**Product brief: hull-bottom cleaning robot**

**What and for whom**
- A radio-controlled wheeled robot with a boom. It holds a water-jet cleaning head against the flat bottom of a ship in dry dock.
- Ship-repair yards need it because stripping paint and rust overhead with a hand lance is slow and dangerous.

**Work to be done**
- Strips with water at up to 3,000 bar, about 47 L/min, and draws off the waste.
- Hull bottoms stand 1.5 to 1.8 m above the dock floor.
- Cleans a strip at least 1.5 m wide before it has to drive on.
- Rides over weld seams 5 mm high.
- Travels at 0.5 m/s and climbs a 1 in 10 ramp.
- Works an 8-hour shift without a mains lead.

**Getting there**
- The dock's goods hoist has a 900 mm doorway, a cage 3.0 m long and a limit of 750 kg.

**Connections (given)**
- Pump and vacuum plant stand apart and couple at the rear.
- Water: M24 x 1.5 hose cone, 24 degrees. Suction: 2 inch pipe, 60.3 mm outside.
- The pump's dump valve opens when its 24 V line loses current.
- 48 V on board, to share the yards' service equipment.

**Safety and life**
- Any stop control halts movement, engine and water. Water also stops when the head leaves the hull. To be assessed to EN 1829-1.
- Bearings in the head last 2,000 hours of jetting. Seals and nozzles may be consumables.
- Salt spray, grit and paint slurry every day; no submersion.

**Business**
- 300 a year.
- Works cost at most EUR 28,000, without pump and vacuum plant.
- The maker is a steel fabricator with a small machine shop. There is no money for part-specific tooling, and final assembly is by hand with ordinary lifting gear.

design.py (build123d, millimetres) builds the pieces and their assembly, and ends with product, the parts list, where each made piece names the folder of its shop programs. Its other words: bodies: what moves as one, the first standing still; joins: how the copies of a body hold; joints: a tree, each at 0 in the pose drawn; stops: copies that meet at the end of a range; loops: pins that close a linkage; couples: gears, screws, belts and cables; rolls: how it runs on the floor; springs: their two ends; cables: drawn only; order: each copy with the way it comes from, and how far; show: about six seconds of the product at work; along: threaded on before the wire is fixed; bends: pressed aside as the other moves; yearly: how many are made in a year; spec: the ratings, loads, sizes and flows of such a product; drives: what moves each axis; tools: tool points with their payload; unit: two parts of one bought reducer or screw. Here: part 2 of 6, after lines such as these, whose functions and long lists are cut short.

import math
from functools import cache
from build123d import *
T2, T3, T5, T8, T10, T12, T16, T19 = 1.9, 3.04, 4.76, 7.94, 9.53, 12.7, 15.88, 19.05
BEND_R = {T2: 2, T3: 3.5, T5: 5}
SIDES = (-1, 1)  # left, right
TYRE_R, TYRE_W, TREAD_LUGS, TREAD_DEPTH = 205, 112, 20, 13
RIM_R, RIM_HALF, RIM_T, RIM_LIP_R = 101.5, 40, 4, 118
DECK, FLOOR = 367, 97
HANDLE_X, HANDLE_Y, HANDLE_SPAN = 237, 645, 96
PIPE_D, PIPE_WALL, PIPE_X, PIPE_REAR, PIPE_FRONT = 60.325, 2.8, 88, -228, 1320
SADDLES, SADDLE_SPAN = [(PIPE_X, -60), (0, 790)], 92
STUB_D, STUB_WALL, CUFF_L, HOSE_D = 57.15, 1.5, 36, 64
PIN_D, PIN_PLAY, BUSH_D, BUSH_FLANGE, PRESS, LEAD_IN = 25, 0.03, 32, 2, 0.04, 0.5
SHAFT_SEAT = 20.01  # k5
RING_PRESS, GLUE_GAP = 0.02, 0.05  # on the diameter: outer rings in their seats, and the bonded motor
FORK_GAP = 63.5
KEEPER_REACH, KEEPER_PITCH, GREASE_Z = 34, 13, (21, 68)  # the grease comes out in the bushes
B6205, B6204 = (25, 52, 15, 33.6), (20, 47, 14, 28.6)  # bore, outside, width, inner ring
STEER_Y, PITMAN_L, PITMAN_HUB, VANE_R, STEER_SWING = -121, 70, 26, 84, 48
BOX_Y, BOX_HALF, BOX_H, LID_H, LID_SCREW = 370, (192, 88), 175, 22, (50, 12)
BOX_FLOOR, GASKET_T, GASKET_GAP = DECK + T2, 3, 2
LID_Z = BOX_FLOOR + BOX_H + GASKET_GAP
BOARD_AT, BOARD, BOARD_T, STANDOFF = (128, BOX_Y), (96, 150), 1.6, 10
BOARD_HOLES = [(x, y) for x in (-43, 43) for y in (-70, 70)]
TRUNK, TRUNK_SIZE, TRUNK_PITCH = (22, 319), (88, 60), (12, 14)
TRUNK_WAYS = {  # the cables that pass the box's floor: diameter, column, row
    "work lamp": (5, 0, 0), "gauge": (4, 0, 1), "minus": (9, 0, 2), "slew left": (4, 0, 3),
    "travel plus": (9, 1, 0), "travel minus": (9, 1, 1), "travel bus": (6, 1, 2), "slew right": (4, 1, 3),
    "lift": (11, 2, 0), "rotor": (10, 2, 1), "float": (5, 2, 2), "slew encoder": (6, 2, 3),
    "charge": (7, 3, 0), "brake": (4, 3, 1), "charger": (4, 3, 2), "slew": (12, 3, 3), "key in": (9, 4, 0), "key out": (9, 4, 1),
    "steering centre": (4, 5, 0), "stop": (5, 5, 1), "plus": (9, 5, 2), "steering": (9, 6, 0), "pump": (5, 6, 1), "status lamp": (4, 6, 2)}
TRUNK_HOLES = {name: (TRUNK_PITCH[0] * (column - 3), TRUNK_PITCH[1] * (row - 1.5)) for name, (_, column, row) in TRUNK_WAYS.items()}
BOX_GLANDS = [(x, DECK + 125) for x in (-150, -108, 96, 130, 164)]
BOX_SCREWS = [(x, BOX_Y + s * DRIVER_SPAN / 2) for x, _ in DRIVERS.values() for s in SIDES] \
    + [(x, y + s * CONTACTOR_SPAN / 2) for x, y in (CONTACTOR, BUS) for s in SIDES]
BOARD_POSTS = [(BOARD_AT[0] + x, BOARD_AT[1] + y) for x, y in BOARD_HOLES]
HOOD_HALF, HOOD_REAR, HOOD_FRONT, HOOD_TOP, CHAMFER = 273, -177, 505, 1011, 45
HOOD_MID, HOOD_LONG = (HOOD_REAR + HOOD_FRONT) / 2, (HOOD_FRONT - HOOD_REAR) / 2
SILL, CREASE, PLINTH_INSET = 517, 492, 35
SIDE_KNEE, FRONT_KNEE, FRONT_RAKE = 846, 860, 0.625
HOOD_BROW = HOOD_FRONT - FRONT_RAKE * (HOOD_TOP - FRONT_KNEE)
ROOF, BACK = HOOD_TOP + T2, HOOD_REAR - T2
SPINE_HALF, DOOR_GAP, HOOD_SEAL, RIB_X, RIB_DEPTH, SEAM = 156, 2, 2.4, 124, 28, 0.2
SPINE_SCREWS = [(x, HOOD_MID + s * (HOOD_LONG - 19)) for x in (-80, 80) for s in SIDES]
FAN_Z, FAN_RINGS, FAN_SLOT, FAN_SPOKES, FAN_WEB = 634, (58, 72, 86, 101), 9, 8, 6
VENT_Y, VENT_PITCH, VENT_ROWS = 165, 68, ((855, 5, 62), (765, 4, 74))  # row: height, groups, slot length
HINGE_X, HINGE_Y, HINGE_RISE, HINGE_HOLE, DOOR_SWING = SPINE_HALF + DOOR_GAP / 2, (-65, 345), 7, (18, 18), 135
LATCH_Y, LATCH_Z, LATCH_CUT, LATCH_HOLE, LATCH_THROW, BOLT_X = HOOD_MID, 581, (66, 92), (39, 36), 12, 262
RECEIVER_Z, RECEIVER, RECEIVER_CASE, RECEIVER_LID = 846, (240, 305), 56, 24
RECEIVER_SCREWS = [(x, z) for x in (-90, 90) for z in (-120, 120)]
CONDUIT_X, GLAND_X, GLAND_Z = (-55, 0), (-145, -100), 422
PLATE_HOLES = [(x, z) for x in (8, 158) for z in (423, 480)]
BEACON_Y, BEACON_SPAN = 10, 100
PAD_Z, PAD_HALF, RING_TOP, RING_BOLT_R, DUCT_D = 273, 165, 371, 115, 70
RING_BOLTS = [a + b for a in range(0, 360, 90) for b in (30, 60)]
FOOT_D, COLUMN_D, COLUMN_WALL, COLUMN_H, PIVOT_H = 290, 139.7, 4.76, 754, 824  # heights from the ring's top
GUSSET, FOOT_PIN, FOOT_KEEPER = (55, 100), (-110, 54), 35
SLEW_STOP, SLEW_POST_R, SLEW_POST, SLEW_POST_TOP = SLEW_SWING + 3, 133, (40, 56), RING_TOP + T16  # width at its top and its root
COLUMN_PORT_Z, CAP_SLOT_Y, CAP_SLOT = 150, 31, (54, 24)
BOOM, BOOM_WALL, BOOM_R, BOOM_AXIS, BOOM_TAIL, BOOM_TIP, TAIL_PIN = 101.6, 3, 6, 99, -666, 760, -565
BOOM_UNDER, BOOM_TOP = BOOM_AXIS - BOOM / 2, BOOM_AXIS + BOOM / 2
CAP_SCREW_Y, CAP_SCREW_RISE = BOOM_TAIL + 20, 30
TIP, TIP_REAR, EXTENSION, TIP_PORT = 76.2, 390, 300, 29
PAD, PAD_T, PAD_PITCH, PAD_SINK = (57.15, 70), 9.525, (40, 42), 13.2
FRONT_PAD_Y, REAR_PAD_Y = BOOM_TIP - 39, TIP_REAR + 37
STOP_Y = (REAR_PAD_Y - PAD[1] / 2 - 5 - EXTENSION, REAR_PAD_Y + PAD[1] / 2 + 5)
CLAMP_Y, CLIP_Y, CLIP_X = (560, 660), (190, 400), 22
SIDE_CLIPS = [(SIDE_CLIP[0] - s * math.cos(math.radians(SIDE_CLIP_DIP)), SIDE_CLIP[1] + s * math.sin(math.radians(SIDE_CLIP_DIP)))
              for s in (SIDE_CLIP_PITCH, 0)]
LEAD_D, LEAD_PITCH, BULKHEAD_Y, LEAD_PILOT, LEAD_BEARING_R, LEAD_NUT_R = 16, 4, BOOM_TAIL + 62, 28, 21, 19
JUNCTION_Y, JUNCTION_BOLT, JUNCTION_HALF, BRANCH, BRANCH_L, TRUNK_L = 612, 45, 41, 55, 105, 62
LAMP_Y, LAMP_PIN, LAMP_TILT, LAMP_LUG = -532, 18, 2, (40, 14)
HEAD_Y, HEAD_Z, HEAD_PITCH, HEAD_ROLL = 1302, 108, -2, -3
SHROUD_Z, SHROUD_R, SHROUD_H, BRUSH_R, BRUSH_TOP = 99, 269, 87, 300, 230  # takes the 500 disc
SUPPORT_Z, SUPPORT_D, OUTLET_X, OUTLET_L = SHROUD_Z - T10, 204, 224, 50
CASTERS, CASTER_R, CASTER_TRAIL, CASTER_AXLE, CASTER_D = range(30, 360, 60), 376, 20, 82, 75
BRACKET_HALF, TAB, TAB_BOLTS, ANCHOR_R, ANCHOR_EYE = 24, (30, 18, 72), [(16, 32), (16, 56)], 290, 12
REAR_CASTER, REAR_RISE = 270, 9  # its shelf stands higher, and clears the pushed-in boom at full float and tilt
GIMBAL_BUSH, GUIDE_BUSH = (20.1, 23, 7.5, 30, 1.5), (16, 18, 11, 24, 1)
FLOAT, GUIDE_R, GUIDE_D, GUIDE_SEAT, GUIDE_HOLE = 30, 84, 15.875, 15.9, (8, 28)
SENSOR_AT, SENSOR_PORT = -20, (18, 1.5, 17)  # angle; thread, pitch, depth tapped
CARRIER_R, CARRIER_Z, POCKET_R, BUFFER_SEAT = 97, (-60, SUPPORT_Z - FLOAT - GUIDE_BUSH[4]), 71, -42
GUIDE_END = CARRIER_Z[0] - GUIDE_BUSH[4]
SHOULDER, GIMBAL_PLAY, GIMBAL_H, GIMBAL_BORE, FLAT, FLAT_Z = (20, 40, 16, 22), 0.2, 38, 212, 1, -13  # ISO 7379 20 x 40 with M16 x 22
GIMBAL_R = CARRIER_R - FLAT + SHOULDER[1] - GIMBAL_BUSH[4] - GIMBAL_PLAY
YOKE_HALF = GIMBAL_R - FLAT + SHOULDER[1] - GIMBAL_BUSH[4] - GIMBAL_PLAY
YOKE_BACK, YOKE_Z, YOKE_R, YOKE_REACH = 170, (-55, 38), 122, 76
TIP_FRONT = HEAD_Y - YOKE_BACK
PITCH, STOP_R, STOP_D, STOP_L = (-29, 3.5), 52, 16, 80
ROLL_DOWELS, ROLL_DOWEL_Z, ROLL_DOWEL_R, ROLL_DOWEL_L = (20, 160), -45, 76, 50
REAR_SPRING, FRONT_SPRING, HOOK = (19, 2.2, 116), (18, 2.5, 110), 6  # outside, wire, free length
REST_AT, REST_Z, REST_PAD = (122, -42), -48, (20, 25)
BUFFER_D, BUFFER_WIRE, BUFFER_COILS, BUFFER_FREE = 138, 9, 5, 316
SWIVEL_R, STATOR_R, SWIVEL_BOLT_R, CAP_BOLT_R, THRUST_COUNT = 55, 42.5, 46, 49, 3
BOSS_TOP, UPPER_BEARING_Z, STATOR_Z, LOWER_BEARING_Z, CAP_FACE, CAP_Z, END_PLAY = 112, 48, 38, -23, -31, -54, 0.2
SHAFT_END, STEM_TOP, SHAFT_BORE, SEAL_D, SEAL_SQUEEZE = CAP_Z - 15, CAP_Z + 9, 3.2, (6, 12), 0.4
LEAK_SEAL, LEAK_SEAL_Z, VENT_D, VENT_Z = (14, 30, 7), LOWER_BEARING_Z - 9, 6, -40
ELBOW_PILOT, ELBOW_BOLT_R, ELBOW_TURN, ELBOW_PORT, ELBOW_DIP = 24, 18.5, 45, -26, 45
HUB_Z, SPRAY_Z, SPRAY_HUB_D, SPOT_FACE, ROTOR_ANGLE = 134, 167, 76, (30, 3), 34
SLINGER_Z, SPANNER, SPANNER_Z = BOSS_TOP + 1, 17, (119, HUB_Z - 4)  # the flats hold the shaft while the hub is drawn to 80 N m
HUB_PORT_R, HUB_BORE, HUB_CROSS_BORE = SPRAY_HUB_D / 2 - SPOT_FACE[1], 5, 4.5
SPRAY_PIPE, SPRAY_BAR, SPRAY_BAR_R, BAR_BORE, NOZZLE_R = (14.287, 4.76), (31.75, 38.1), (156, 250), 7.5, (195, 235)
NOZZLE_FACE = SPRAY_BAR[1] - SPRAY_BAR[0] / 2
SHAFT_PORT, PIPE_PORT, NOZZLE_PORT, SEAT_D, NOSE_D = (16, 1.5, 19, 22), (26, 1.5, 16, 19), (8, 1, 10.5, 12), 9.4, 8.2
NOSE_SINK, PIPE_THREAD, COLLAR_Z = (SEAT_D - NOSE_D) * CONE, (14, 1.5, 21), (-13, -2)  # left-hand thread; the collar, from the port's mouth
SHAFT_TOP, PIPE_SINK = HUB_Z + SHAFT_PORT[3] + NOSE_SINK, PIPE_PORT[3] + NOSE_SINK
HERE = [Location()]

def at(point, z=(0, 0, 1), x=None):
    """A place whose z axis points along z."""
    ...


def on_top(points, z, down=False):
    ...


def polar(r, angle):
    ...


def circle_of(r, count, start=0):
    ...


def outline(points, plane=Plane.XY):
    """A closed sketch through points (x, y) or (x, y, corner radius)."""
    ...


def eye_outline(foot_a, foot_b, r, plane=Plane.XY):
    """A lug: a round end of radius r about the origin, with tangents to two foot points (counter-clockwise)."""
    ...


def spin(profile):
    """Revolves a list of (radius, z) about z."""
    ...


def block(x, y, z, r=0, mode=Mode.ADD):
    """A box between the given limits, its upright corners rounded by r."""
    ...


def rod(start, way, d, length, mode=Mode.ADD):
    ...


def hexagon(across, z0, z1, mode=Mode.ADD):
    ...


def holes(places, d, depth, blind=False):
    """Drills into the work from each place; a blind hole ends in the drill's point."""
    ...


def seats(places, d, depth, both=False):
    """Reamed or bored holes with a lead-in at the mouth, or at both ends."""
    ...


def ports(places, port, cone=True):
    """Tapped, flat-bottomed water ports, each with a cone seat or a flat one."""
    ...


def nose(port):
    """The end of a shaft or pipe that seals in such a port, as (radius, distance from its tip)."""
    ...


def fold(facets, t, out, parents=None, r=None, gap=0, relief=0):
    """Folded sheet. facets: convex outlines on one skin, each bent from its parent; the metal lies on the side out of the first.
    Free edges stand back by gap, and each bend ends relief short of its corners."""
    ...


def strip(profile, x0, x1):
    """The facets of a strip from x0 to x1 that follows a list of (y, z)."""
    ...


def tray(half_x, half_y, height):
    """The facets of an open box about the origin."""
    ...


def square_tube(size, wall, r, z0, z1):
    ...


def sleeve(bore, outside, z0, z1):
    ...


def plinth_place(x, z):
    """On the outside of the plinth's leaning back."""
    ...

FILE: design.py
def make_pitman_arm():
    """The vane on its left covers the switch at every angle to one side of straight ahead, so its edge marks the centre."""
    hub, tip = PITMAN_HUB, PITMAN_L + 16
    with BuildPart() as p:
        extrude(outline([(hub, -hub, 24), (hub, tip, 20), (-20, tip, 20), (-68, 52, 20), (-VANE_R, 0, 4), (-hub, 0, 2), (-hub, -hub, 22)]), T19)
        seats([Pos(0, 0, T19)], 25, T19)
        block((-4, 4), (0, 15.8), (0, T19), mode=Mode.SUBTRACT)  # DIN 6885 key 8 x 7
        holes([Pos(0, PITMAN_L, T19)], 12, T19)
    return p.part


# ================================================================ plinth and hood
def plinth_panel(half, reach):
    """A leaning panel with an upright band, which faces -y and stands reach from the plinth's middle."""
    foot, top = DECK + 2 * SEAM, SILL - T3 + SEAM / 2
    crease = [(CHAMFER - half, -reach, CREASE), (half - CHAMFER, -reach, CREASE)]
    fold([crease + [(s * (half - PLINTH_INSET), PLINTH_INSET - reach, foot) for s in (1, -1)],
          crease + [(s * (half - CHAMFER), -reach, top) for s in (1, -1)]], T2, (0, -1, 0), gap=SEAM / 2)


def make_plinth_side():
    with BuildPart() as p:
        plinth_panel(HOOD_LONG, HOOD_HALF)
    return p.part


def make_plinth_front():
    with BuildPart() as p:
        plinth_panel(HOOD_HALF, HOOD_LONG)
    return p.part


def make_plinth_back():
    with BuildPart() as p:
        plinth_panel(HOOD_HALF, HOOD_LONG)
        holes([Pos(0, -HOOD_MID) * plinth_place(x, GLAND_Z) for x in GLAND_X], 25.5, T2 + 1)
        holes([Pos(0, -HOOD_MID) * plinth_place(x, z) for x, z in PLATE_HOLES], 6.6, T2 + 1)
    return p.part


def make_plinth_corner():
    """Drawn about the corner that the chamfer cuts off."""
    crease, top = [(-CHAMFER, 0, CREASE), (0, -CHAMFER, CREASE)], SILL - T3 + SEAM / 2
    with BuildPart() as p:
        fold([crease + [(-PLINTH_INSET, -PLINTH_INSET, DECK + 2 * SEAM)], crease + [(0, -CHAMFER, top), (-CHAMFER, 0, top)]], T2,
             (1, 1, 0), gap=SEAM / 2)
    return p.part


def make_sill():
    """Rim of the plinth, on which hood and doors stand."""
    x, y, c = HOOD_HALF + T2, HOOD_LONG + T2, CHAMFER + 1
    with BuildPart() as p:
        with BuildSketch():
            add(outline([(x, c - y), (x, y - c), (x - c, y), (c - x, y), (-x, y - c), (-x, c - y), (c - x, -y), (x - c, -y)]))
            RectangleRounded(2 * (HOOD_HALF - PLINTH_INSET), 2 * (HOOD_LONG - PLINTH_INSET), 25, mode=Mode.SUBTRACT)
            with Locations([(s * BOLT_X, LATCH_Y - HOOD_MID) for s in SIDES]):
                Rectangle(9, 18, mode=Mode.SUBTRACT)
        extrude(amount=T3)
        holes(on_top([(a, b - HOOD_MID) for a, b in SPINE_SCREWS], T3), 6.6, T3)
    return p.part


SPINE_LINE = [(BACK, SILL), (BACK, ROOF), (HOOD_BROW + 1, ROOF), (HOOD_FRONT + T2, FRONT_KNEE + 0.5), (HOOD_FRONT + T2, SILL)]


def make_hood_spine():
    with BuildPart() as p:
        fold(strip([(BACK + 33, SILL), *SPINE_LINE, (HOOD_FRONT + T2 - 33, SILL)], -SPINE_HALF, SPINE_HALF), T3, (0, 0, 1))
        with BuildSketch(Plane.XZ.offset(-BACK).shift_origin((0, BACK, FAN_Z))):
            for r in FAN_RINGS[::-1]:
                Circle(r + FAN_SLOT / 2)
                Circle(r - FAN_SLOT / 2, mode=Mode.SUBTRACT)
            for k in range(FAN_SPOKES // 2):
                Rectangle(3 * FAN_RINGS[-1], FAN_WEB, 360 * k / FAN_SPOKES, mode=Mode.SUBTRACT)
        extrude(amount=-T3, mode=Mode.SUBTRACT)
        holes([at((x, BACK, RECEIVER_Z + z), (0, -1, 0)) for x, z in RECEIVER_SCREWS], 6.6, T3)
        holes(on_top(SPINE_SCREWS, SILL + T3), 6.6, T3)
        holes(on_top([(s * (HINGE_X - HINGE_HOLE[0]), y + k * HINGE_HOLE[1]) for s in SIDES for y in HINGE_Y for k in SIDES], ROOF), 5.5, T3)
        holes(on_top([(s * BEACON_SPAN / 2, BEACON_Y) for s in SIDES], ROOF), 4.5, T3)
        holes(on_top([(0, BEACON_Y)], ROOF), 9, T3)
    return p.part


def hood_line(inset, foot, r):
    """The spine's outline, moved inward, from the height foot up, over and down again, with corners of radius r."""
    rake = inset * (math.hypot(1, FRONT_RAKE) - FRONT_RAKE)
    drop = inset * (math.hypot(1, FRONT_RAKE) - 1) / FRONT_RAKE
    (y0, _), _, (y1, z1), (y2, z2), _ = SPINE_LINE
    return [(y0 + inset, foot), (y0 + inset, z1 - inset, r), (y1 - rake, z1 - inset, r), (y2 - inset, z2 - drop, r), (y2 - inset, foot)]


def make_hood_rib():
    """Stiffens the spine along each edge"""
    outer, inner = hood_line(T3, SILL + T3, 12), hood_line(T3 + RIB_DEPTH, SILL + T3, 12)
    with BuildPart() as p:
        extrude(outline([(*outer[0], 6), *outer[1:-1], (*outer[-1], 6), *inner[::-1]]), T3)
    return p.part


def make_right_door():
    """Gull-wing door: the side, with a chamfer and a strip round each of four edges."""
    x0, x1, x2, foot, shoulder = HOOD_HALF, HOOD_HALF - CHAMFER, SPINE_HALF + DOOR_GAP - SEAM, SILL - SEAM, HOOD_TOP - CHAMFER
    front = HOOD_FRONT - CHAMFER
    side = [(HOOD_REAR + CHAMFER, foot), (HOOD_REAR + CHAMFER, shoulder), (front - FRONT_RAKE * (shoulder - SIDE_KNEE), shoulder),
            (front, SIDE_KNEE), (front, foot)]
    rim = [(HOOD_REAR, foot), (HOOD_REAR, HOOD_TOP), (HOOD_BROW, HOOD_TOP), (HOOD_FRONT, FRONT_KNEE), (HOOD_FRONT, foot)]
    chamfers = [[(x0, *side[k]), (x0, *side[k + 1]), (x1, *rim[k + 1]), (x1, *rim[k])] for k in range(4)]
    with BuildPart() as p:
        fold([[(x0, *q) for q in side], *chamfers, *strip(rim, x1, x2)], T2, (1, 0, 0), [0, 0, 0, 0, 1, 2, 3, 4], gap=SEAM, relief=1.5)
        with BuildSketch(Plane.YZ.offset(x0)):
            for z, groups, length in VENT_ROWS:
                with Locations((VENT_Y, z)), GridLocations(VENT_PITCH * 4 / (groups - 1) * 0.95, 0, groups, 1), GridLocations(17, 0, 2, 1):
                    SlotOverall(length, 5, 90)
            with Locations((LATCH_Y, LATCH_Z)):
                RectangleRounded(*LATCH_CUT, 6)
                with GridLocations(2 * LATCH_HOLE[0], 2 * LATCH_HOLE[1], 2, 2):
                    Circle(2.25)
        extrude(amount=T2, mode=Mode.SUBTRACT)
        holes(on_top([(HINGE_X + HINGE_HOLE[0], y + k * HINGE_HOLE[1]) for y in HINGE_Y for k in SIDES], ROOF), 5.5, T2)
    return p.part


def make_left_door():
    with BuildPart() as p:
        add(mirror(make_right_door(), Plane.YZ, mode=Mode.PRIVATE))
    return p.part


# ================================================================ control box
def make_control_box():
    """Sealed: its corners are welded, and the drivers' heat goes through its floor into the deck. The beads are left off"""
    local = lambda points: [(x, y - BOX_Y) for x, y in points]
    with BuildPart() as p:
        fold(tray(*BOX_HALF, BOX_H), T2, (0, 0, -1), [0] * 4, gap=SEAM, relief=1.5)
        holes(on_top(local(BOX_SCREWS), 0), 5.5, T2)
        holes(on_top(local(BOARD_POSTS), 0), 3.4, T2)
        with BuildSketch():
            with Locations(local([TRUNK])):
                RectangleRounded(*TRUNK_SIZE, 12)
        extrude(amount=-T2, mode=Mode.SUBTRACT)
        holes([at((x, -BOX_HALF[1] - T2, z - BOX_FLOOR), (0, -1, 0)) for x, z in BOX_GLANDS], 20.5, T2)
        holes([at((s * (BOX_HALF[0] + T2), k * LID_SCREW[0], LID_Z - BOX_FLOOR - LID_SCREW[1]), (s, 0, 0)) for s in SIDES for k in SIDES], 4.5, T2)
    return p.part


def make_control_lid():
    x, y = BOX_HALF[0] + T2 + 0.1, BOX_HALF[1] + T2 + 0.3
    with BuildPart() as p:
        fold(tray(x, y, -LID_H), T2, (0, 0, 1), [0] * 4, gap=SEAM, relief=1.5)
        holes([at((s * (x + T2), k * LID_SCREW[0], -LID_SCREW[1]), (s, 0, 0)) for s in SIDES for k in SIDES], 4.5, T2)
    return p.part


def make_controller_board():
    with BuildPart() as p:
        block((-BOARD[0] / 2, BOARD[0] / 2), (-BOARD[1] / 2, BOARD[1] / 2), (0, BOARD_T))
        holes(on_top(BOARD_HOLES, BOARD_T), 3.2, BOARD_T)
    return p.part


# ================================================================ column
def make_column_foot():
    with BuildPart() as p:
        sleeve(90.5, FOOT_D, 0, T16)
        # The notch for the stop: at full swing, each of its ends lies flat on the post
        ends = [[(Rot(0, 0, s * SLEW_STOP) * Pos(-r, -s * SLEW_POST[0] / 2)).position for r in (FOOT_D / 2, 100)] for s in SIDES]
        with BuildSketch():
            add(outline([(q.X, q.Y) for q in ends[0] + ends[1][::-1]] + [(-FOOT_D, 0)]))
            Circle(SLEW_POST_R - 2, mode=Mode.SUBTRACT)
        extrude(amount=T16, mode=Mode.SUBTRACT)
        holes(on_top([polar(RING_BOLT_R, a) for a in RING_BOLTS], T16), 13.5, T16)
    return p.part


COLUMN_PORT = at((*polar(COLUMN_D / 2, -45), COLUMN_PORT_Z), (1, -1, 0))


def make_column():
    with BuildPart() as p:
        sleeve(COLUMN_D - 2 * COLUMN_WALL, COLUMN_D, T16, COLUMN_H)
        holes([COLUMN_PORT], 20, 8)  # M20 x 1.5 gland for the cylinder's cable
    return p.part


def make_gusset():
    with BuildPart() as p:
        extrude(outline([(8, 0), (GUSSET[0], 0), (GUSSET[0], 12), (12, GUSSET[1]), (0, GUSSET[1]), (0, 8)], Plane.XY.offset(-T10 / 2)), T10)
    return p.part


def make_foot_lug():
    """Takes the cylinder's lower pin."""
    wall = -FOOT_PIN[0] - math.sqrt(COLUMN_D ** 2 - FORK_GAP ** 2) / 2
    floor = T16 - FOOT_PIN[1]
    with BuildPart() as p:
        extrude(outline([(-26, floor), (wall - 8, floor), (wall, floor + 8), (wall, 55), (-26, 18, 26)]), T12)
        seats([Pos(0, 0, T12)], PIN_D, T12, both=True)
        holes(on_top([polar(KEEPER_REACH, FOOT_KEEPER)], T12), 8, T12)
    return p.part


def make_column_cap():
    with BuildPart() as p:
        with BuildSketch():
            Circle(COLUMN_D / 2 - 1.5)
            with Locations((0, CAP_SLOT_Y)):
                SlotOverall(*CAP_SLOT, 90, mode=Mode.SUBTRACT)  # cables
        extrude(amount=T10)
    return p.part


def make_column_lug():
    drop = COLUMN_H + T10 - PIVOT_H
    with BuildPart() as p:
        extrude(eye_outline((-52, drop), (52, drop), 32), T12, dir=(0, 0, 1))
        seats([Pos(0, 0, T12)], BUSH_D, T12)
    return p.part


# ================================================================ boom; tubes are drawn along z, their top toward -y
def around(z, half):
    """A place on the top, right, under and left face of a square section."""
    return [at((*polar(half, a), z), (*polar(1, a), 0), (*polar(1, a + 90), 0)) for a in (-90, 0, 90, 180)]


PAD_HOLES = [(s * PAD_PITCH[0] / 2, k * PAD_PITCH[1] / 2) for s in SIDES for k in SIDES]
SHOE_HOLES = [(0, k * PAD_PITCH[1] / 2) for k in SIDES]


def make_boom():
    under = lambda x, y: at((x, BOOM / 2, y), (0, 1, 0))
    with BuildPart() as p:
        square_tube(BOOM, BOOM_WALL, BOOM_R, BOOM_TAIL, BOOM_TIP)
        holes([face * Pos(*q) for face in around(FRONT_PAD_Y, BOOM / 2) for q in PAD_HOLES], 4.5, BOOM_WALL)
        holes([under(0, y) for y in STOP_Y] + [at((BOOM / 2, 0, y), (1, 0, 0)) for y in CLAMP_Y], 11, BOOM_WALL)
        holes([under(CLIP_X, y) for y in CLIP_Y] + [at((BOOM / 2, BOOM_AXIS - z, y), (1, 0, 0)) for y, z in SIDE_CLIPS], 6.6, BOOM_WALL)
        holes([at((s * BOOM / 2, k * CAP_SCREW_RISE, CAP_SCREW_Y), (s, 0, 0)) for s in SIDES for k in SIDES], 6.6, BOOM_WALL)
        holes([at((0, -BOOM / 2, LAMP_Y + k * 10), (0, -1, 0)) for k in SIDES], 6.6, BOOM_WALL)
    return p.part


def make_boom_lug():
    with BuildPart() as p:
        extrude(eye_outline((52, BOOM_UNDER), (-52, BOOM_UNDER), 30), T12, dir=(0, 0, 1))
        seats([Pos(0, 0, T12)], PIN_D, T12, both=True)
        holes([Pos(0, KEEPER_REACH, T12)], 8, T12)
    return p.part


def make_boom_cap():
    half, end = BOOM / 2 + 0.1, BOOM_TAIL - BEND_R[T2] / 2
    plan = [(-half, end + 36), (-half, end), (half, end), (half, end + 36)]
    with BuildPart() as p:
        fold([[(*a, -BOOM / 2), (*b, -BOOM / 2), (*b, BOOM / 2), (*a, BOOM / 2)] for a, b in zip(plan, plan[1:])], T2, (-1, 0, 0), r=1)
        holes([at((s * (half + T2), CAP_SCREW_Y, k * CAP_SCREW_RISE), (s, 0, 0)) for s in SIDES for k in SIDES], 6.6, T2)
    return p.part


def make_junction_plate():
    with BuildPart() as p:
        block((-JUNCTION_BOLT - 13, JUNCTION_BOLT + 13), (-16, 16), (0, T10), 3)
        holes(on_top([(s * JUNCTION_BOLT, 0) for s in SIDES], T10), 8, T10)
    return p.part


def tip_section():
    """Outline and void of the extrusion: two grooves in each face, full corners for the yoke's screws."""
    h = TIP / 2
    face = [(h, 1.5 - h)] + [q for y in (-14, 14) for q in ((h, y - 4), (h - 5, y - 4), (h - 5, y + 4), (h, y + 4))] + [(h, h - 1.5)]
    turned = lambda points: [(a * x - b * y, b * x + a * y) for a, b in ((1, 0), (0, 1), (-1, 0), (0, -1)) for x, y in points]
    return turned(face), turned([(30, -14), (30, 14)])


TIP_SCREWS = [(s * TIP_PORT, k * TIP_PORT) for s in SIDES for k in SIDES]


def make_tip_section():
    skin, void = tip_section()
    with BuildPart() as p:
        with BuildSketch(Plane.XY.offset(TIP_REAR)):
            add(outline(skin))
            add(outline(void), mode=Mode.SUBTRACT)
        extrude(amount=TIP_FRONT - TIP_REAR)
        holes(on_top(TIP_SCREWS, TIP_FRONT) + on_top(TIP_SCREWS, TIP_REAR, down=True), 8, 28, blind=True)
        holes([face * Pos(*q) for face in around(REAR_PAD_Y, TIP / 2) for q in SHOE_HOLES], 5, 9)
    return p.part


def make_nut_plate():
    """Carries the lead nut on the tip section's inner end"""
    with BuildPart() as p:
        block((-TIP / 2, TIP / 2), (-TIP / 2, TIP / 2), (-T8, 0), 4)
        holes(HERE, LEAD_PILOT + 0.4, T8)
        holes(on_top(TIP_SCREWS, 0), 9, T8)
        holes(on_top(circle_of(LEAD_NUT_R, 4), 0), 5, T8)
    return p.part


def make_bulkhead():
    """Welded into the boom's tail; it carries the lead screw's bearing"""
    half = BOOM / 2 - BOOM_WALL - 0.15
    with BuildPart() as p:
        block((-half, half), (-half, half), (-T8, 0), BOOM_R - BOOM_WALL)
        holes(HERE, LEAD_PILOT + 0.4, T8)
        holes(on_top(circle_of(LEAD_BEARING_R, 4, 45), 0), 5.5, T8)
    return p.part


def make_front_pad():
    """Slide pad in the boom's mouth"""
    with BuildPart() as p:
        block((-PAD[0] / 2, PAD[0] / 2), (-PAD[1] / 2, PAD[1] / 2), (-PAD_T, 0))
        holes(on_top(PAD_HOLES, 0), 4, PAD_T)
    return p.part


def make_rear_pad():
    """Slide pad on the tip section's inner end"""
    with BuildPart() as p:
        block((-PAD[0] / 2, PAD[0] / 2), (-PAD[1] / 2, PAD[1] / 2), (0, PAD_T))
        with Locations(on_top(SHOE_HOLES, PAD_T)):
            CounterSinkHole(2.75, PAD_SINK / 2, counter_sink_angle=90)
    return p.part


# ================================================================ head
YOKE_ARC = (YOKE_HALF - T8 - YOKE_R, T8 + YOKE_R - YOKE_BACK)
BRACKET_UNDER, TAB_ROOT = SHROUD_Z - T5, math.sqrt(SHROUD_R ** 2 - BRACKET_HALF ** 2)
HEAD_POSE = Rot(HEAD_PITCH, 0, 0) * Rot(0, HEAD_ROLL, 0)
GUIDES, SENSOR = circle_of(GUIDE_R, 4, 45), polar(GUIDE_R, SENSOR_AT)
DOWEL_SCREWS = [(s * 109, STOP_R) for s in SIDES], [polar(GUIDE_R + 2, a) for a in ROLL_DOWELS]  # lock the dowels in gimbal ring and carrier


def radial(r, angle, z):
    """A place that faces outward."""
    return at((*polar(r, angle), z), (*polar(1, angle), 0), (0, 0, 1))


def yoke_anchor(side, front):
    """Where a balance spring's post stands on the yoke."""
    if front:
        return at((side * YOKE_HALF, 32, 18), (side, 0, 0))
    x, y = polar(YOKE_R + T8, -45)
    return at((side * (YOKE_ARC[0] + x), YOKE_ARC[1] + y, -34), (side, -1, 0))


def make_yoke():
    x, y, (low, high) = YOKE_HALF - T8, T8 - YOKE_BACK, YOKE_Z
    plan, slack = [(-x, YOKE_REACH), (-x, y), (x, y), (x, YOKE_REACH)], math.degrees(0.3 / STOP_R)
    side = [(-YOKE_BACK, low), (YOKE_REACH, low, 30), (YOKE_REACH, 6, 20), (18, high, 30), (-YOKE_BACK, high)]  # the arms' ends
    with BuildPart() as p:
        fold([[(*a, low), (*b, low), (*b, high), (*a, high)] for a, b in zip(plan, plan[1:])], T8, (-1, 0, 0), r=YOKE_R)
        with BuildSketch(Plane.YZ):
            add(outline([(0, low - 1), (YOKE_REACH + 1, low - 1), (YOKE_REACH + 1, high + 1), (0, high + 1)]))
            add(outline(side), mode=Mode.SUBTRACT)
            SlotArc(Edge.make_circle(STOP_R, start_angle=PITCH[0] + slack, end_angle=PITCH[1] - slack), STOP_D + 0.6)  # pitch stops
        extrude(amount=YOKE_HALF + 1, both=True, mode=Mode.SUBTRACT)
        seats([at((s * YOKE_HALF, 0, 0), (s, 0, 0)) for s in SIDES], GIMBAL_BUSH[1], T8)
        holes([at((a, -YOKE_BACK, BOOM_AXIS - HEAD_Z + b), (0, -1, 0)) for a, b in TIP_SCREWS], 9, T8)
        holes([yoke_anchor(s, front) for s in SIDES for front in (False, True)], 5, T8 + 1)
    return p.part


def make_rest_shelf():
    """Welded inside an arm of the yoke; it carries a rest pad"""
    reach, root = YOKE_HALF - T8 - REST_AT[0], YOKE_ARC[1] - REST_AT[1]
    with BuildPart() as p:
        extrude(eye_outline((reach, root), (reach, root + 30), 12), T8, dir=(0, 0, 1))
        holes([Pos(0, 0, T8)], 6, T8)
    return p.part


def ring_profile(r, outer, low, high):
    """A ring with all four edges chamfered."""
    return [(r + 1, low), (outer - 1, low), (outer, low + 1), (outer, high - 1), (outer - 1, high), (r + 1, high), (r, high - 1), (r, low + 1)]


def flats(r, low, high, turn=0):
    """Mills two opposite faces, r from the axis."""
    add([Rot(0, 0, turn + a) * Solid.make_box(5, 50, high - low, Plane((r, -25, low))) for a in (0, 180)], mode=Mode.SUBTRACT)


ROLL_SEATS = [radial(CARRIER_R, a, ROLL_DOWEL_Z) for a in ROLL_DOWELS]
GIMBAL_PROFILE = ring_profile(GIMBAL_BORE / 2, GIMBAL_R, -GIMBAL_H / 2, GIMBAL_H / 2)
CARRIER_PROFILE = [(SWIVEL_R + 4, CARRIER_Z[0]), *ring_profile(POCKET_R, CARRIER_R, *CARRIER_Z)[1:-1], (POCKET_R, BUFFER_SEAT),
                   (SWIVEL_R + 3, BUFFER_SEAT), (SWIVEL_R + 3, CARRIER_Z[0] + 1)]


def make_gimbal_ring():
    """Between yoke and carrier"""
    with BuildPart() as p:
        spin(GIMBAL_PROFILE)
        flats(GIMBAL_R - FLAT, FLAT_Z, GIMBAL_H / 2)
        holes([at((s * GIMBAL_R, 0, 0), (s, 0, 0)) for s in SIDES], SHOULDER[2], 40)
        seats([at((0, s * GIMBAL_R, 0), (0, s, 0)) for s in SIDES], GIMBAL_BUSH[1], 40)
        holes([at((s * GIMBAL_R, STOP_R, 0), (s, 0, 0)) for s in SIDES], STOP_D, 64)
        holes(on_top(DOWEL_SCREWS[0], -GIMBAL_H / 2, down=True), 5, GIMBAL_H / 2)
    return p.part


def make_carrier():
    """A cup that seats the buffer spring and guides the shroud's four rods; it drains through its floor"""
    (low, high), (thread, pitch, tapped) = CARRIER_Z, SENSOR_PORT
    with BuildPart() as p:
        spin(CARRIER_PROFILE)
        flats(CARRIER_R - FLAT, FLAT_Z, high, 90)
        holes([at((0, s * CARRIER_R, 0), (0, s, 0)) for s in SIDES], SHOULDER[2], 40)
        seats(on_top(GUIDES, high), GUIDE_BUSH[1], high - low, both=True)
        holes(on_top([SENSOR], low, down=True), thread, tapped)
        holes(on_top([SENSOR], low, down=True), thread - pitch, high - low)
        holes(ROLL_SEATS, STOP_D, CARRIER_R - ROLL_DOWEL_R + 2 * LEAD_IN, blind=True)
        holes(on_top(DOWEL_SCREWS[1], low, down=True), 5, ROLL_DOWEL_Z - low)
    return p.part


def make_buffer_spring():
    with BuildPart() as p:
        sleeve(BUFFER_D - 2 * BUFFER_WIRE, BUFFER_D, 0, SUPPORT_Z - BUFFER_SEAT)
    return p.part


def shroud_anchor(side, front):
    """Where a balance spring's post hangs under a caster bracket."""
    return at((*polar(ANCHOR_R, 90 - side * (60 if front else 120)), BRACKET_UNDER), (0, 0, -1))


def spring_ends(side, front):
    return [(post * Pos(0, 0, ANCHOR_EYE)).position for post in (yoke_anchor(side, front), HEAD_POSE * shroud_anchor(side, front))]


def spring_length(side, front):
    start, end = spring_ends(side, front)
    return round((end - start).length - 2 * HOOK)


def make_balance_spring(side, front):
    outside, wire, _ = FRONT_SPRING if front else REAR_SPRING
    with BuildPart() as p:
        sleeve(outside - 2 * wire, outside, 0, spring_length(side, front))
    return p.part


def make_shroud_floor():
    with BuildPart() as p:
        sleeve(60.4, 2 * SHROUD_R, 0, T3)
        holes(on_top([(s * OUTLET_X, 0) for s in SIDES], T3), STUB_D + 0.35, T3)
        holes(on_top(circle_of(SWIVEL_BOLT_R, 6), T3), 6.6, T3)
        holes(on_top(GUIDES, T3), 8.4, T3)
    return p.part


def make_support_plate():
    """Backs the shroud's floor over the swivel"""
    with BuildPart() as p:
        sleeve(60.4, SUPPORT_D, 0, T10)
        holes(on_top(circle_of(SWIVEL_BOLT_R, 6), T10), 6.6, T10)
        holes(on_top(GUIDES, T10), GUIDE_SEAT, T10)
        holes(on_top([SENSOR], T10), 5, T10)
    return p.part


GUIDE_PROFILE = [(0, GUIDE_END), (GUIDE_D / 2 - 0.5, GUIDE_END), (GUIDE_D / 2, GUIDE_END + 0.5), (GUIDE_D / 2, SHROUD_Z - 0.5),
                 (GUIDE_D / 2 - 0.5, SHROUD_Z), (0, SHROUD_Z)]


def make_guide_rod():
    """Four of them guide the shroud and cage the buffer spring, so the swivel comes out with the spring left in place"""
    with BuildPart() as p:
        spin(GUIDE_PROFILE)
        holes(on_top([(0, 0)], SHROUD_Z) + on_top([(0, 0)], GUIDE_END, down=True), *GUIDE_HOLE, blind=True)
    return p.part


def make_shroud_wall():
    with BuildPart() as p:
        sleeve(2 * (SHROUD_R - T2), 2 * SHROUD_R, 0, SHROUD_H)
    return p.part


def make_rim_flange():
    with BuildPart() as p:
        sleeve(2 * (SHROUD_R - 5), 2 * BRUSH_R, 0, T3)
    return p.part


def make_outlet():
    with BuildPart() as p:
        sleeve(STUB_D - 2 * STUB_WALL, STUB_D, 0, OUTLET_L)
    return p.part

def caster_bracket(wall, rise):
    """A shelf with one web folded up beside a tab on the shroud's wall; x points outward."""
    h, tip, low, high = BRACKET_HALF, CASTER_R + 22, 26, 80
    fold([[(wall, -h, rise), (tip, -h, rise), (tip, h, rise), (wall, h, rise)], [(wall, -h, rise), (tip, -h, rise), (tip, -h, high), (wall, -h, high)]],
         T5, (0, 0, 1))
    with BuildSketch(Plane.XZ) as sketch:
        with BuildLine():
            Polyline((tip - 45, low), (tip, low), (tip, high), (wall + 14, high))
            RadiusArc((wall + 14, high), (tip - 45, low), -95)
        make_face()
    extrude(sketch.sketch, h, mode=Mode.SUBTRACT)
    holes(on_top([(CASTER_R, 0)], rise + T5), 10, T5)
    holes([at((TAB_ROOT + x, -h, z), (0, -1, 0)) for x, z in TAB_BOLTS], 6.6, T5)


def make_caster_bracket():
    """Its tongue bears under the shroud's floor."""
    wall = math.sqrt(SHROUD_R ** 2 - (BRACKET_HALF - T5) ** 2)
    with BuildPart() as p:
        caster_bracket(wall, 0)
        block((wall - 22, wall), (12 - BRACKET_HALF, BRACKET_HALF), (0, T5))
        holes(on_top([(ANCHOR_R, 0)], T5), 5, T5)
    return p.part


def make_rear_bracket():
    """Stands over the boom; its shelf bears on the shroud's wall, just above the floor."""
    with BuildPart() as p:
        caster_bracket(SHROUD_R, REAR_RISE)
    return p.part


def make_caster_tab():
    """Welded to the shroud's wall; a caster bracket is bolted to it."""
    with BuildPart() as p:
        extrude(outline([(0, TAB[1]), (TAB[0], TAB[1], 4), (TAB[0], TAB[2] - 16, 4), (TAB[0] - 16, TAB[2], 4), (0, TAB[2])]), T5)
        holes(on_top(TAB_BOLTS, T5), 6.6, T5)
    return p.part


def swivel_profile():
    seat, ring, stator = UPPER_BEARING_Z + THRUST_COUNT * B6204[2], (B6204[1] - RING_PRESS) / 2, STATOR_R + GLUE_GAP / 2
    floor = SHROUD_Z + T3 + 1
    return [(stator + 0.5, CAP_FACE), (SWIVEL_R - 1, CAP_FACE), (SWIVEL_R, CAP_FACE + 1), (SWIVEL_R, SUPPORT_Z), (30, SUPPORT_Z), (30, floor - 1),
            (29, floor), (25, floor), (25, BOSS_TOP), (20.5, BOSS_TOP), (20, BOSS_TOP - 0.5), (20, seat), (ring, seat), (ring, UPPER_BEARING_Z + 0.5),
            (ring + 0.5, UPPER_BEARING_Z), (40.5, UPPER_BEARING_Z), (40.5, STATOR_Z), (stator, STATOR_Z), (stator, CAP_FACE + 0.5)]


def make_swivel_housing():
    """Holds bearings and stator; its boss lifts the lip seal out of the slurry"""
    with BuildPart() as p:
        spin(swivel_profile())
        holes(on_top(circle_of(SWIVEL_BOLT_R, 6), SUPPORT_Z), 6, 18, blind=True)
        holes(on_top(circle_of(CAP_BOLT_R, 6), CAP_FACE, down=True), 5, 18, blind=True)
    return p.part


def cap_profile():
    top, low, seat = LOWER_BEARING_Z + B6204[2], LOWER_BEARING_Z - END_PLAY, B6204[1] / 2
    pilot, lip, spigot = ELBOW_PILOT / 2, LEAK_SEAL[1] / 2, STATOR_R - 0.03
    return [(pilot + 0.5, CAP_Z), (SWIVEL_R - 1, CAP_Z), (SWIVEL_R, CAP_Z + 1), (SWIVEL_R, CAP_FACE), (spigot, CAP_FACE), (spigot, CAP_FACE + 6.5),
            (spigot - 0.5, CAP_FACE + 7), (30, CAP_FACE + 7), (30, top), (seat + 0.5, top), (seat, top - 0.5), (seat, low), (20.5, low),
            (20.5, low - 1.3), (lip + 0.5, low - 1.3), (lip, low - 1.8), (lip, LEAK_SEAL_Z), (13.5, LEAK_SEAL_Z), (13.5, CAP_Z + 8),
            (pilot, CAP_Z + 8), (pilot, CAP_Z + 0.5)]


CAP_CABLE, ELBOW_BOLTS = polar(36.2, -90), circle_of(ELBOW_BOLT_R, 4, 45)
CAP_VENTS = [radial(SWIVEL_R, ELBOW_TURN + a, VENT_Z) for a in range(0, 360, 90)]


def make_swivel_cap():
    """The bearing's seat and the pilot of the pressure seal are bored in one chucking"""
    with BuildPart() as p:
        spin(cap_profile())
        holes(on_top(circle_of(CAP_BOLT_R, 6), CAP_Z, down=True), 5.5, CAP_FACE - CAP_Z)
        holes(on_top([CAP_CABLE], CAP_Z, down=True), 16, 13, blind=True)  # M16 x 1.5 gland
        holes(on_top([CAP_CABLE], CAP_Z, down=True), 10.2, 31)
        holes([Rot(0, 0, ELBOW_TURN) * q for q in on_top(ELBOW_BOLTS, CAP_Z, down=True)], 5, 16, blind=True)
        holes(CAP_VENTS, VENT_D, SWIVEL_R - 10)
    return p.part


def shaft_profile(stock=0):
    """stock: what the lathe leaves on the stem and the seats for the grinder."""
    r, low, magnet = SHAFT_BORE / 2, LOWER_BEARING_Z, (25 - GLUE_GAP) / 2
    stem, lip, seat = SEAL_D[0] / 2 + stock, LEAK_SEAL[0] / 2 + stock, SHAFT_SEAT / 2 + stock
    return [(r, SHAFT_END), (stem - 0.5, SHAFT_END), (stem, SHAFT_END + 1.5), (stem, STEM_TOP), (lip, STEM_TOP + 4), (lip, low), (9.5, low),
            (seat, low + 0.5), (seat, low + B6204[2]), (12, low + B6204[2]), (magnet, low + B6204[2] + 1), (magnet, STATOR_Z + 2),
            (13.5, STATOR_Z + 2), (13.5, UPPER_BEARING_Z), (seat, UPPER_BEARING_Z), (seat, SPANNER_Z[1] - 2), (9.3, SPANNER_Z[1]), (8, SPANNER_Z[1]),
            *[(a, SHAFT_TOP - b) for a, b in nose(SHAFT_PORT)[::-1]], (r, SHAFT_TOP)]


def make_rotor_shaft():
    """Hollow shaft that carries the water to the spray cross"""
    with BuildPart() as p:
        spin(shaft_profile())
        flats(SPANNER / 2, *SPANNER_Z)
    return p.part


SLINGER_PROFILE = [(10.5, 0), (26.5, 0), (26.5, -7), (29.5, -7), (29.5, 3.5), (27.5, 5.5), (9.98, 5.5), (9.98, 0.5)]


def make_slinger():
    """Turns with the shaft, and throws the slurry off the lip seal"""
    with BuildPart() as p:
        spin(SLINGER_PROFILE)
    return p.part


SPRAY_HUB_PROFILE = [(0, HUB_Z), (18, HUB_Z), (SPRAY_HUB_D / 2, HUB_Z + 16), (SPRAY_HUB_D / 2, SPRAY_Z + 16), (SPRAY_HUB_D / 2 - 5, SPRAY_Z + 19),
                     (0, SPRAY_Z + 19)]
# Weep holes: place, diameter, depth
HUB_WEEPS = [(q, 2, 8) for q in on_top(circle_of(HUB_PORT_R - PIPE_PORT[3] + 1.5, 4), SPRAY_Z + 19)] \
    + [(radial(SPRAY_HUB_D / 2, 45, HUB_Z + SHAFT_PORT[3] - 1.6), 3, SPRAY_HUB_D / 2 - 6)]
BAR_WEEPS = [(at((0, SPRAY_BAR[0] / 2, SPRAY_BAR_R[0] + PIPE_PORT[3] - 1.5), (0, 1, 0)), 2, 5)] \
    + [(at((SPRAY_BAR[0] / 2, NOZZLE_PORT[3] - 1.1 - NOZZLE_FACE, r), (1, 0, 0)), 2, SPRAY_BAR[0] / 2 - 2) for r in NOZZLE_R]


def make_spray_hub():
    with BuildPart() as p:
        spin(SPRAY_HUB_PROFILE)
        ports(on_top([(0, 0)], HUB_Z, down=True), SHAFT_PORT)
        holes(around(SPRAY_Z, SPRAY_HUB_D / 2), *SPOT_FACE)
        ports(around(SPRAY_Z, HUB_PORT_R), PIPE_PORT)
        holes(on_top([(0, 0)], HUB_Z, down=True), HUB_BORE, SPRAY_Z - HUB_Z + 4, blind=True)
        holes(around(SPRAY_Z, HUB_PORT_R), HUB_CROSS_BORE, HUB_PORT_R - 1, blind=True)
        for place, d, depth in HUB_WEEPS:
            holes([place], d, depth)
    return p.part


def pipe_profile(length):
    (d, bore), (thread, _, threaded) = SPRAY_PIPE, PIPE_THREAD
    end = [(bore / 2, 0), *nose(PIPE_THREAD), (thread / 2, threaded + 2), (d / 2, threaded + 4)]
    return end + [(r, length - z) for r, z in end[::-1]]


def make_pressure_pipe(length):
    """9/16 inch high-pressure tube, coned at both ends and threaded for collars. A gland presses each end home at any angle."""
    with BuildPart() as p:
        spin(pipe_profile(length))
    return p.part


BAR_DEPTH, NOZZLES = NOZZLE_R[1] + 3 - SPRAY_BAR_R[0], [at((0, -NOZZLE_FACE, r), (0, -1, 0)) for r in NOZZLE_R]


def make_spray_bar():
    h, (a, b) = SPRAY_BAR[0] / 2, SPRAY_BAR_R
    with BuildPart() as p:
        block((-h, h), (-NOZZLE_FACE, h), (a, b))
        ports(on_top([(0, 0)], a, down=True), PIPE_PORT)
        holes(on_top([(0, 0)], a, down=True), BAR_BORE, BAR_DEPTH, blind=True)
        ports(NOZZLES, NOZZLE_PORT, cone=False)
        holes(NOZZLES, 3, NOZZLE_FACE)
        for place, d, depth in BAR_WEEPS:
            holes([place], d, depth)
    return p.part


# ================================================================ standard parts
ACROSS = {4: 7, 5: 8, 6: 10, 8: 13, 10: 16, 12: 18, 14: 21, 16: 24, 20: 30}


def shank(d, length):
    return [(0, -length), (d / 2 - 0.5, -length), (d / 2, 0.5 - length), (d / 2, 0)]


@cache
def make_cap_screw(d, length):
    """ISO 4762"""
    r = {3: 5.5, 4: 7, 5: 8.5, 6: 10, 8: 13, 10: 16, 12: 18}[d] / 2
    with BuildPart() as p:
        spin(shank(d, length) + [(r, 0), (r, 0.9 * d), (r - 0.1 * d, d), (0, d)])
        hexagon({3: 2.5, 4: 3, 5: 4, 6: 5, 8: 6, 10: 8, 12: 10}[d], 0.45 * d, d, Mode.SUBTRACT)
    return p.part


@cache
def make_button_screw(d, length):
    """ISO 7380"""
    r, k = {4: 7.6, 5: 9.5, 6: 10.5, 8: 14}[d] / 2, 0.55 * d
    with BuildPart() as p:
        spin(shank(d, length) + [(r, 0), (r, 0.15 * k), (0.8 * r, 0.65 * k), (0.5 * r, k), (0, k)])
        hexagon({4: 2.5, 5: 3, 6: 4, 8: 5}[d], 0.4 * k, k, Mode.SUBTRACT)
    return p.part


@cache
def make_sunk_screw(d, length):
    """ISO 10642"""
    with BuildPart() as p:
        spin(shank(d, length)[:-1] + [(d / 2, -0.62 * d), (1.12 * d, 0), (0, 0)])
        hexagon(0.6 * d, -0.4 * d, 0, Mode.SUBTRACT)
    return p.part


def make_set_screw(d, length):
    """ISO 4026"""
    with BuildPart() as p:
        spin(shank(d, length) + [(0, 0)])
        hexagon(d / 2, -0.4 * d, 0, Mode.SUBTRACT)
    return p.part


@cache
def make_bolt(d, length):
    """ISO 4017"""
    with BuildPart() as p:
        spin(shank(d, length) + [(0, 0)])
        hexagon(ACROSS[d], 0, {6: 4, 8: 5.3, 10: 6.4, 12: 7.5}[d])
    return p.part


@cache
def make_nut(d, height, collar=0):
    """ISO 4032 and 4035; with a collar, ISO 10511"""
    with BuildPart() as p:
        hexagon(ACROSS[d], 0, height)
        if collar:
            rod((0, 0, height), (0, 0, 1), 0.92 * ACROSS[d], collar)
        Hole(d / 2)
    return p.part


WELD_NUT = {4: (9, 3.5, 0.7), 5: (10, 4, 0.8), 6: (11, 5, 1), 8: (14, 6.5, 1.25), 10: (17, 8, 1.5), 12: (19, 10, 1.75)}  # across, height, pitch


@cache
def make_weld_nut(d):
    """DIN 929"""
    with BuildPart() as p:
        hexagon(WELD_NUT[d][0], 0, WELD_NUT[d][1])
        Hole(d / 2)
    return p.part


@cache
def make_ring(bore, outside, height):
    """Washers, seals and bearing rings."""
    with BuildPart() as p:
        sleeve(bore, outside, 0, height)
    return p.part


def make_inner_ring(size):
    return make_ring(size[0], size[3], size[2])


def make_outer_ring(size):
    return make_ring(size[3] + 0.6, size[1], size[2])


def make_sealed_ring(inner):
    bore, outside, width, land = B6205
    play = 0 if inner else 0.05
    race = [(land / 2 + play, 0), (land / 2 + play, 4), (land / 2 + 3.5 + play, width / 2), (land / 2 + play, width - 4), (land / 2 + play, width)]
    seat = (bore if inner else outside) / 2
    with BuildPart() as p:
        spin([(seat, 0), *race, (seat, width)])
    return p.part


def make_thrust_ring(inner):
    r, outer, width = B6204[0] / 2, B6204[1] / 2, B6204[2]
    with BuildPart() as p:
        spin([(r, 0), (15, 0), (15, 3), (18, 3), (15, 11), (15, width), (r, width)] if inner
             else [(18.05, 0), (outer, 0), (outer, width), (18.05, width), (18.05, 11), (15.05, 11), (18.05, 3)])
    return p.part


def make_dowel(length):
    """ISO 8734, m6"""
    r = (STOP_D + 0.015) / 2
    with BuildPart() as p:
        spin([(0, 0), (r - 0.4, 0), (r, 1), (r, length - 1), (r - 0.4, length), (0, length)])
    return p.part


def make_plain_bearing(size):
    """Flanged polymer bush; the flange stands on z = 0."""
    bore, outside, length, flange, t = size
    r, R = (bore + PIN_PLAY) / 2, (outside + PRESS) / 2
    with BuildPart() as p:
        spin([(r, -length), (R - 0.3, -length), (R, 0.8 - length), (R, 0), (flange / 2, 0), (flange / 2, t), (r + 0.4, t), (r, t - 0.4)])
    return p.part


def make_grease_nipple():
    """DIN 71412 A, M8 x 1"""
    with BuildPart() as p:
        spin(shank(8, 5.5) + [(2.4, 0), (2.4, 5.5), (3.25, 7), (3.25, 8.5), (2, 10), (0, 10)])
        hexagon(9, 0, 3)
    return p.part


def make_shoulder_screw():
    """ISO 7379; the origin lies on the shoulder's end."""
    d, length, thread, threaded = SHOULDER
    with BuildPart() as p:
        spin(shank(thread, threaded) + [(d / 2 - 0.015, 0), (d / 2 - 0.015, length), (15, length), (15, length + 13), (14, length + 14), (0, length + 14)])
        hexagon(10, length + 6, length + 14, Mode.SUBTRACT)
    return p.part


def make_lifting_eye():
    """DIN 580 M12"""
    with BuildPart() as p:
        spin(shank(12, 20.5) + [(15, 0), (15, 4), (11, 10), (0, 10)])
        with Locations(at((0, 0, 28), (0, 1, 0))):
            Torus(21, 6)
    return p.part


def make_spring_post():
    with BuildPart() as p:
        spin(shank(5, 7) + [(5, 0), (5, 4), (3.5, 5), (3.5, ANCHOR_EYE + 3), (2.5, ANCHOR_EYE + 4), (0, ANCHOR_EYE + 4)])
        rod((-5, 0, ANCHOR_EYE), (1, 0, 0), 3.2, 10, Mode.SUBTRACT)
    return p.part


def make_standoff():
    with BuildPart() as p:
        spin(shank(3, 6) + [(0, 0)])
        hexagon(5.5, 0, STANDOFF)
        holes([Pos(0, 0, STANDOFF)], 3, 7)
    return p.part


def make_handle():
    half = HANDLE_SPAN / 2
    with BuildPart() as p:
        with BuildLine(Plane.YZ) as path:
            FilletPolyline((-half, 0), (-half, 32), (half, 32), (half, 0), radius=14)
        with BuildSketch():
            with Locations((0, -half)):
                Circle(5)
        sweep(path=path.line)
        holes(on_top([(0, -half), (0, half)], 0, down=True), 5, 12)
    return p.part


def make_saddle():
    """DIN 1593 for 2 inch pipe"""
    r = PIPE_D / 2
    with BuildPart() as p:
        with BuildSketch(Plane.XZ):
            SlotCenterToCenter(PIPE_D, PIPE_D + 6, 90)
            Rectangle(SADDLE_SPAN + 20, 6)
            SlotCenterToCenter(PIPE_D, PIPE_D, 90, mode=Mode.SUBTRACT)
            Rectangle(6 * r, 3 * r, align=(Align.CENTER, Align.MAX), mode=Mode.SUBTRACT)
        extrude(amount=12.5, both=True)
        holes(on_top([(s * SADDLE_SPAN / 2, 0) for s in SIDES], 3), 6.6, 3)
    return p.part


def make_band_clamp(bore, outside, length):
    """A hose cuff or outlet collar with its T-bolt."""
    with BuildPart() as p:
        sleeve(bore, outside, 0, length)
        rod((outside / 2 + 4, -20, length / 2), (0, 1, 0), 6, 44)
        for y in (-13, 13):
            rod((outside / 2 + 2, y, length / 2 - 9), (0, 0, 1), 12, 18)
    return p.part


def make_gland():
    """M25 gland for 18.5 conduit"""
    with BuildPart() as p:
        spin([(0, -11), (12.5, -11), (12.5, 0), (15.5, 0), (15.5, 24), (13, 28), (0, 28)])
        hexagon(33, 0, 6)
        Hole(10.75)
    return p.part


def make_cable_gland(d, length, cable):
    r = d / 2
    with BuildPart() as p:
        spin([(0, -length), (r, -length), (r, 0), (r + 2, 0), (r + 2, 18), (r - 1, 23), (0, 23)])
        hexagon(d + 5, 0, 5)
        Hole(cable / 2)
    return p.part


def make_slot_grommet():
    with BuildPart() as p:
        for grow, z, height in ((2, -3, 3), (0, 0, T10), (6, T10, 3)):
            with BuildSketch(Plane.XY.offset(z)):
                SlotOverall(CAP_SLOT[0] + grow, CAP_SLOT[1] + grow, 90)
                SlotOverall(CAP_SLOT[0] - 7, CAP_SLOT[1] - 7, 90, mode=Mode.SUBTRACT)
            extrude(amount=height)
    return p.part


def make_trunk_grommet():
    """Rubber entry plate in the control box's floor and the deck under it; it seals round each cable"""
    (x, y), wall = TRUNK_SIZE, T2 + T3
    with BuildPart() as p:
        for grow, z, height in ((1, -2, 2), (0, 0, wall), (2.5, wall, 2)):
            with BuildSketch(Plane.XY.offset(z)):
                RectangleRounded(x + 2 * grow, y + 2 * grow, 12 + grow)
            extrude(amount=height)
        for name, (d, _, _) in TRUNK_WAYS.items():
            holes(on_top([TRUNK_HOLES[name]], wall + 2), d, wall + 4)
    return p.part


def make_lid_gasket():
    """Self-adhesive foam strip inside the control box's lid"""
    x, y = BOX_HALF[0] + T2 - 0.4, BOX_HALF[1] + T2 - 0.2
    with BuildPart() as p:
        block((-x, x), (-y, y), (-GASKET_T, 0), 1)
        block((10 - x, x - 10), (10 - y, y - 10), (-GASKET_T, 0), mode=Mode.SUBTRACT)
    return p.part


def make_earth_lug():
    """Ring terminal with its crimp barrel"""
    with BuildPart() as p:
        sleeve(5.3, 10, 0, 0.8)
        block((4, 9), (-2, 2), (0, 0.8))
        rod((8, 0, 2.4), (1, 0, 0), 4.6, 9)
    return p.part


def make_gland_nut(d):
    with BuildPart() as p:
        hexagon({20: 26, 25: 32}[d], 0, 6)
        Hole(d / 2)
    return p.part


def make_proximity_switch():
    with BuildPart() as p:
        spin([(0, -19), (4, -19), (4, 0), (4, 16), (3, 16), (3, 22), (0, 22)])
        hexagon(11, 0, 4)
    return p.part


# ================================================================ wheels
def make_tyre():
    """Solid 4.00-8 tyre: two staggered rows of lugs about a zigzag groove."""
    h, pitch = TYRE_W / 2, 2 * math.pi * TYRE_R / TREAD_LUGS
    with BuildPart() as p:
        with BuildSketch(Plane.XZ):
            with BuildLine():
                for s in SIDES:
                    Polyline((RIM_R, 0), (RIM_R, s * RIM_HALF), (RIM_LIP_R + 0.5, s * RIM_HALF), (RIM_LIP_R + 2, s * 49), (132, s * 52),
                             (134, s * 50.5))
                    ThreePointArc((134, s * 50.5), (165, s * h), (184, s * 53.5))
                    Polyline((184, s * 53.5), (198, s * 47))
                ThreePointArc((198, -47), (TYRE_R, 0), (198, 47))
            make_face()
        revolve(axis=Axis.Z)
        root = Plane.YZ.offset(TYRE_R - TREAD_DEPTH)
        groove = [(-4, 7), (4, 7), (9, 20), (6, 34), (8, h + 2), (-8, h + 2), (-7, 34), (-3, 20)]
        for s in SIDES:
            cuts = [outline([(y, s * z) for y, z in groove], root),
                    outline([(-7.5, s * 47), (7.5, s * 47), (7.5, s * h), (-7.5, s * h)], root.offset(-10)),
                    outline([(-2, s * 13), (-2, s * 4), (pitch / 2 + 1, -s * 13), (pitch / 2 + 1, -s * 4)], root.offset(3))]
            for cut in cuts:
                cutter = Solid.extrude(cut.face(), (30, 0, 0))
                add([Rot(0, 0, 360 / TREAD_LUGS * (k + (s > 0) / 2)) * cutter for k in range(TREAD_LUGS)], mode=Mode.SUBTRACT)
    return p.part
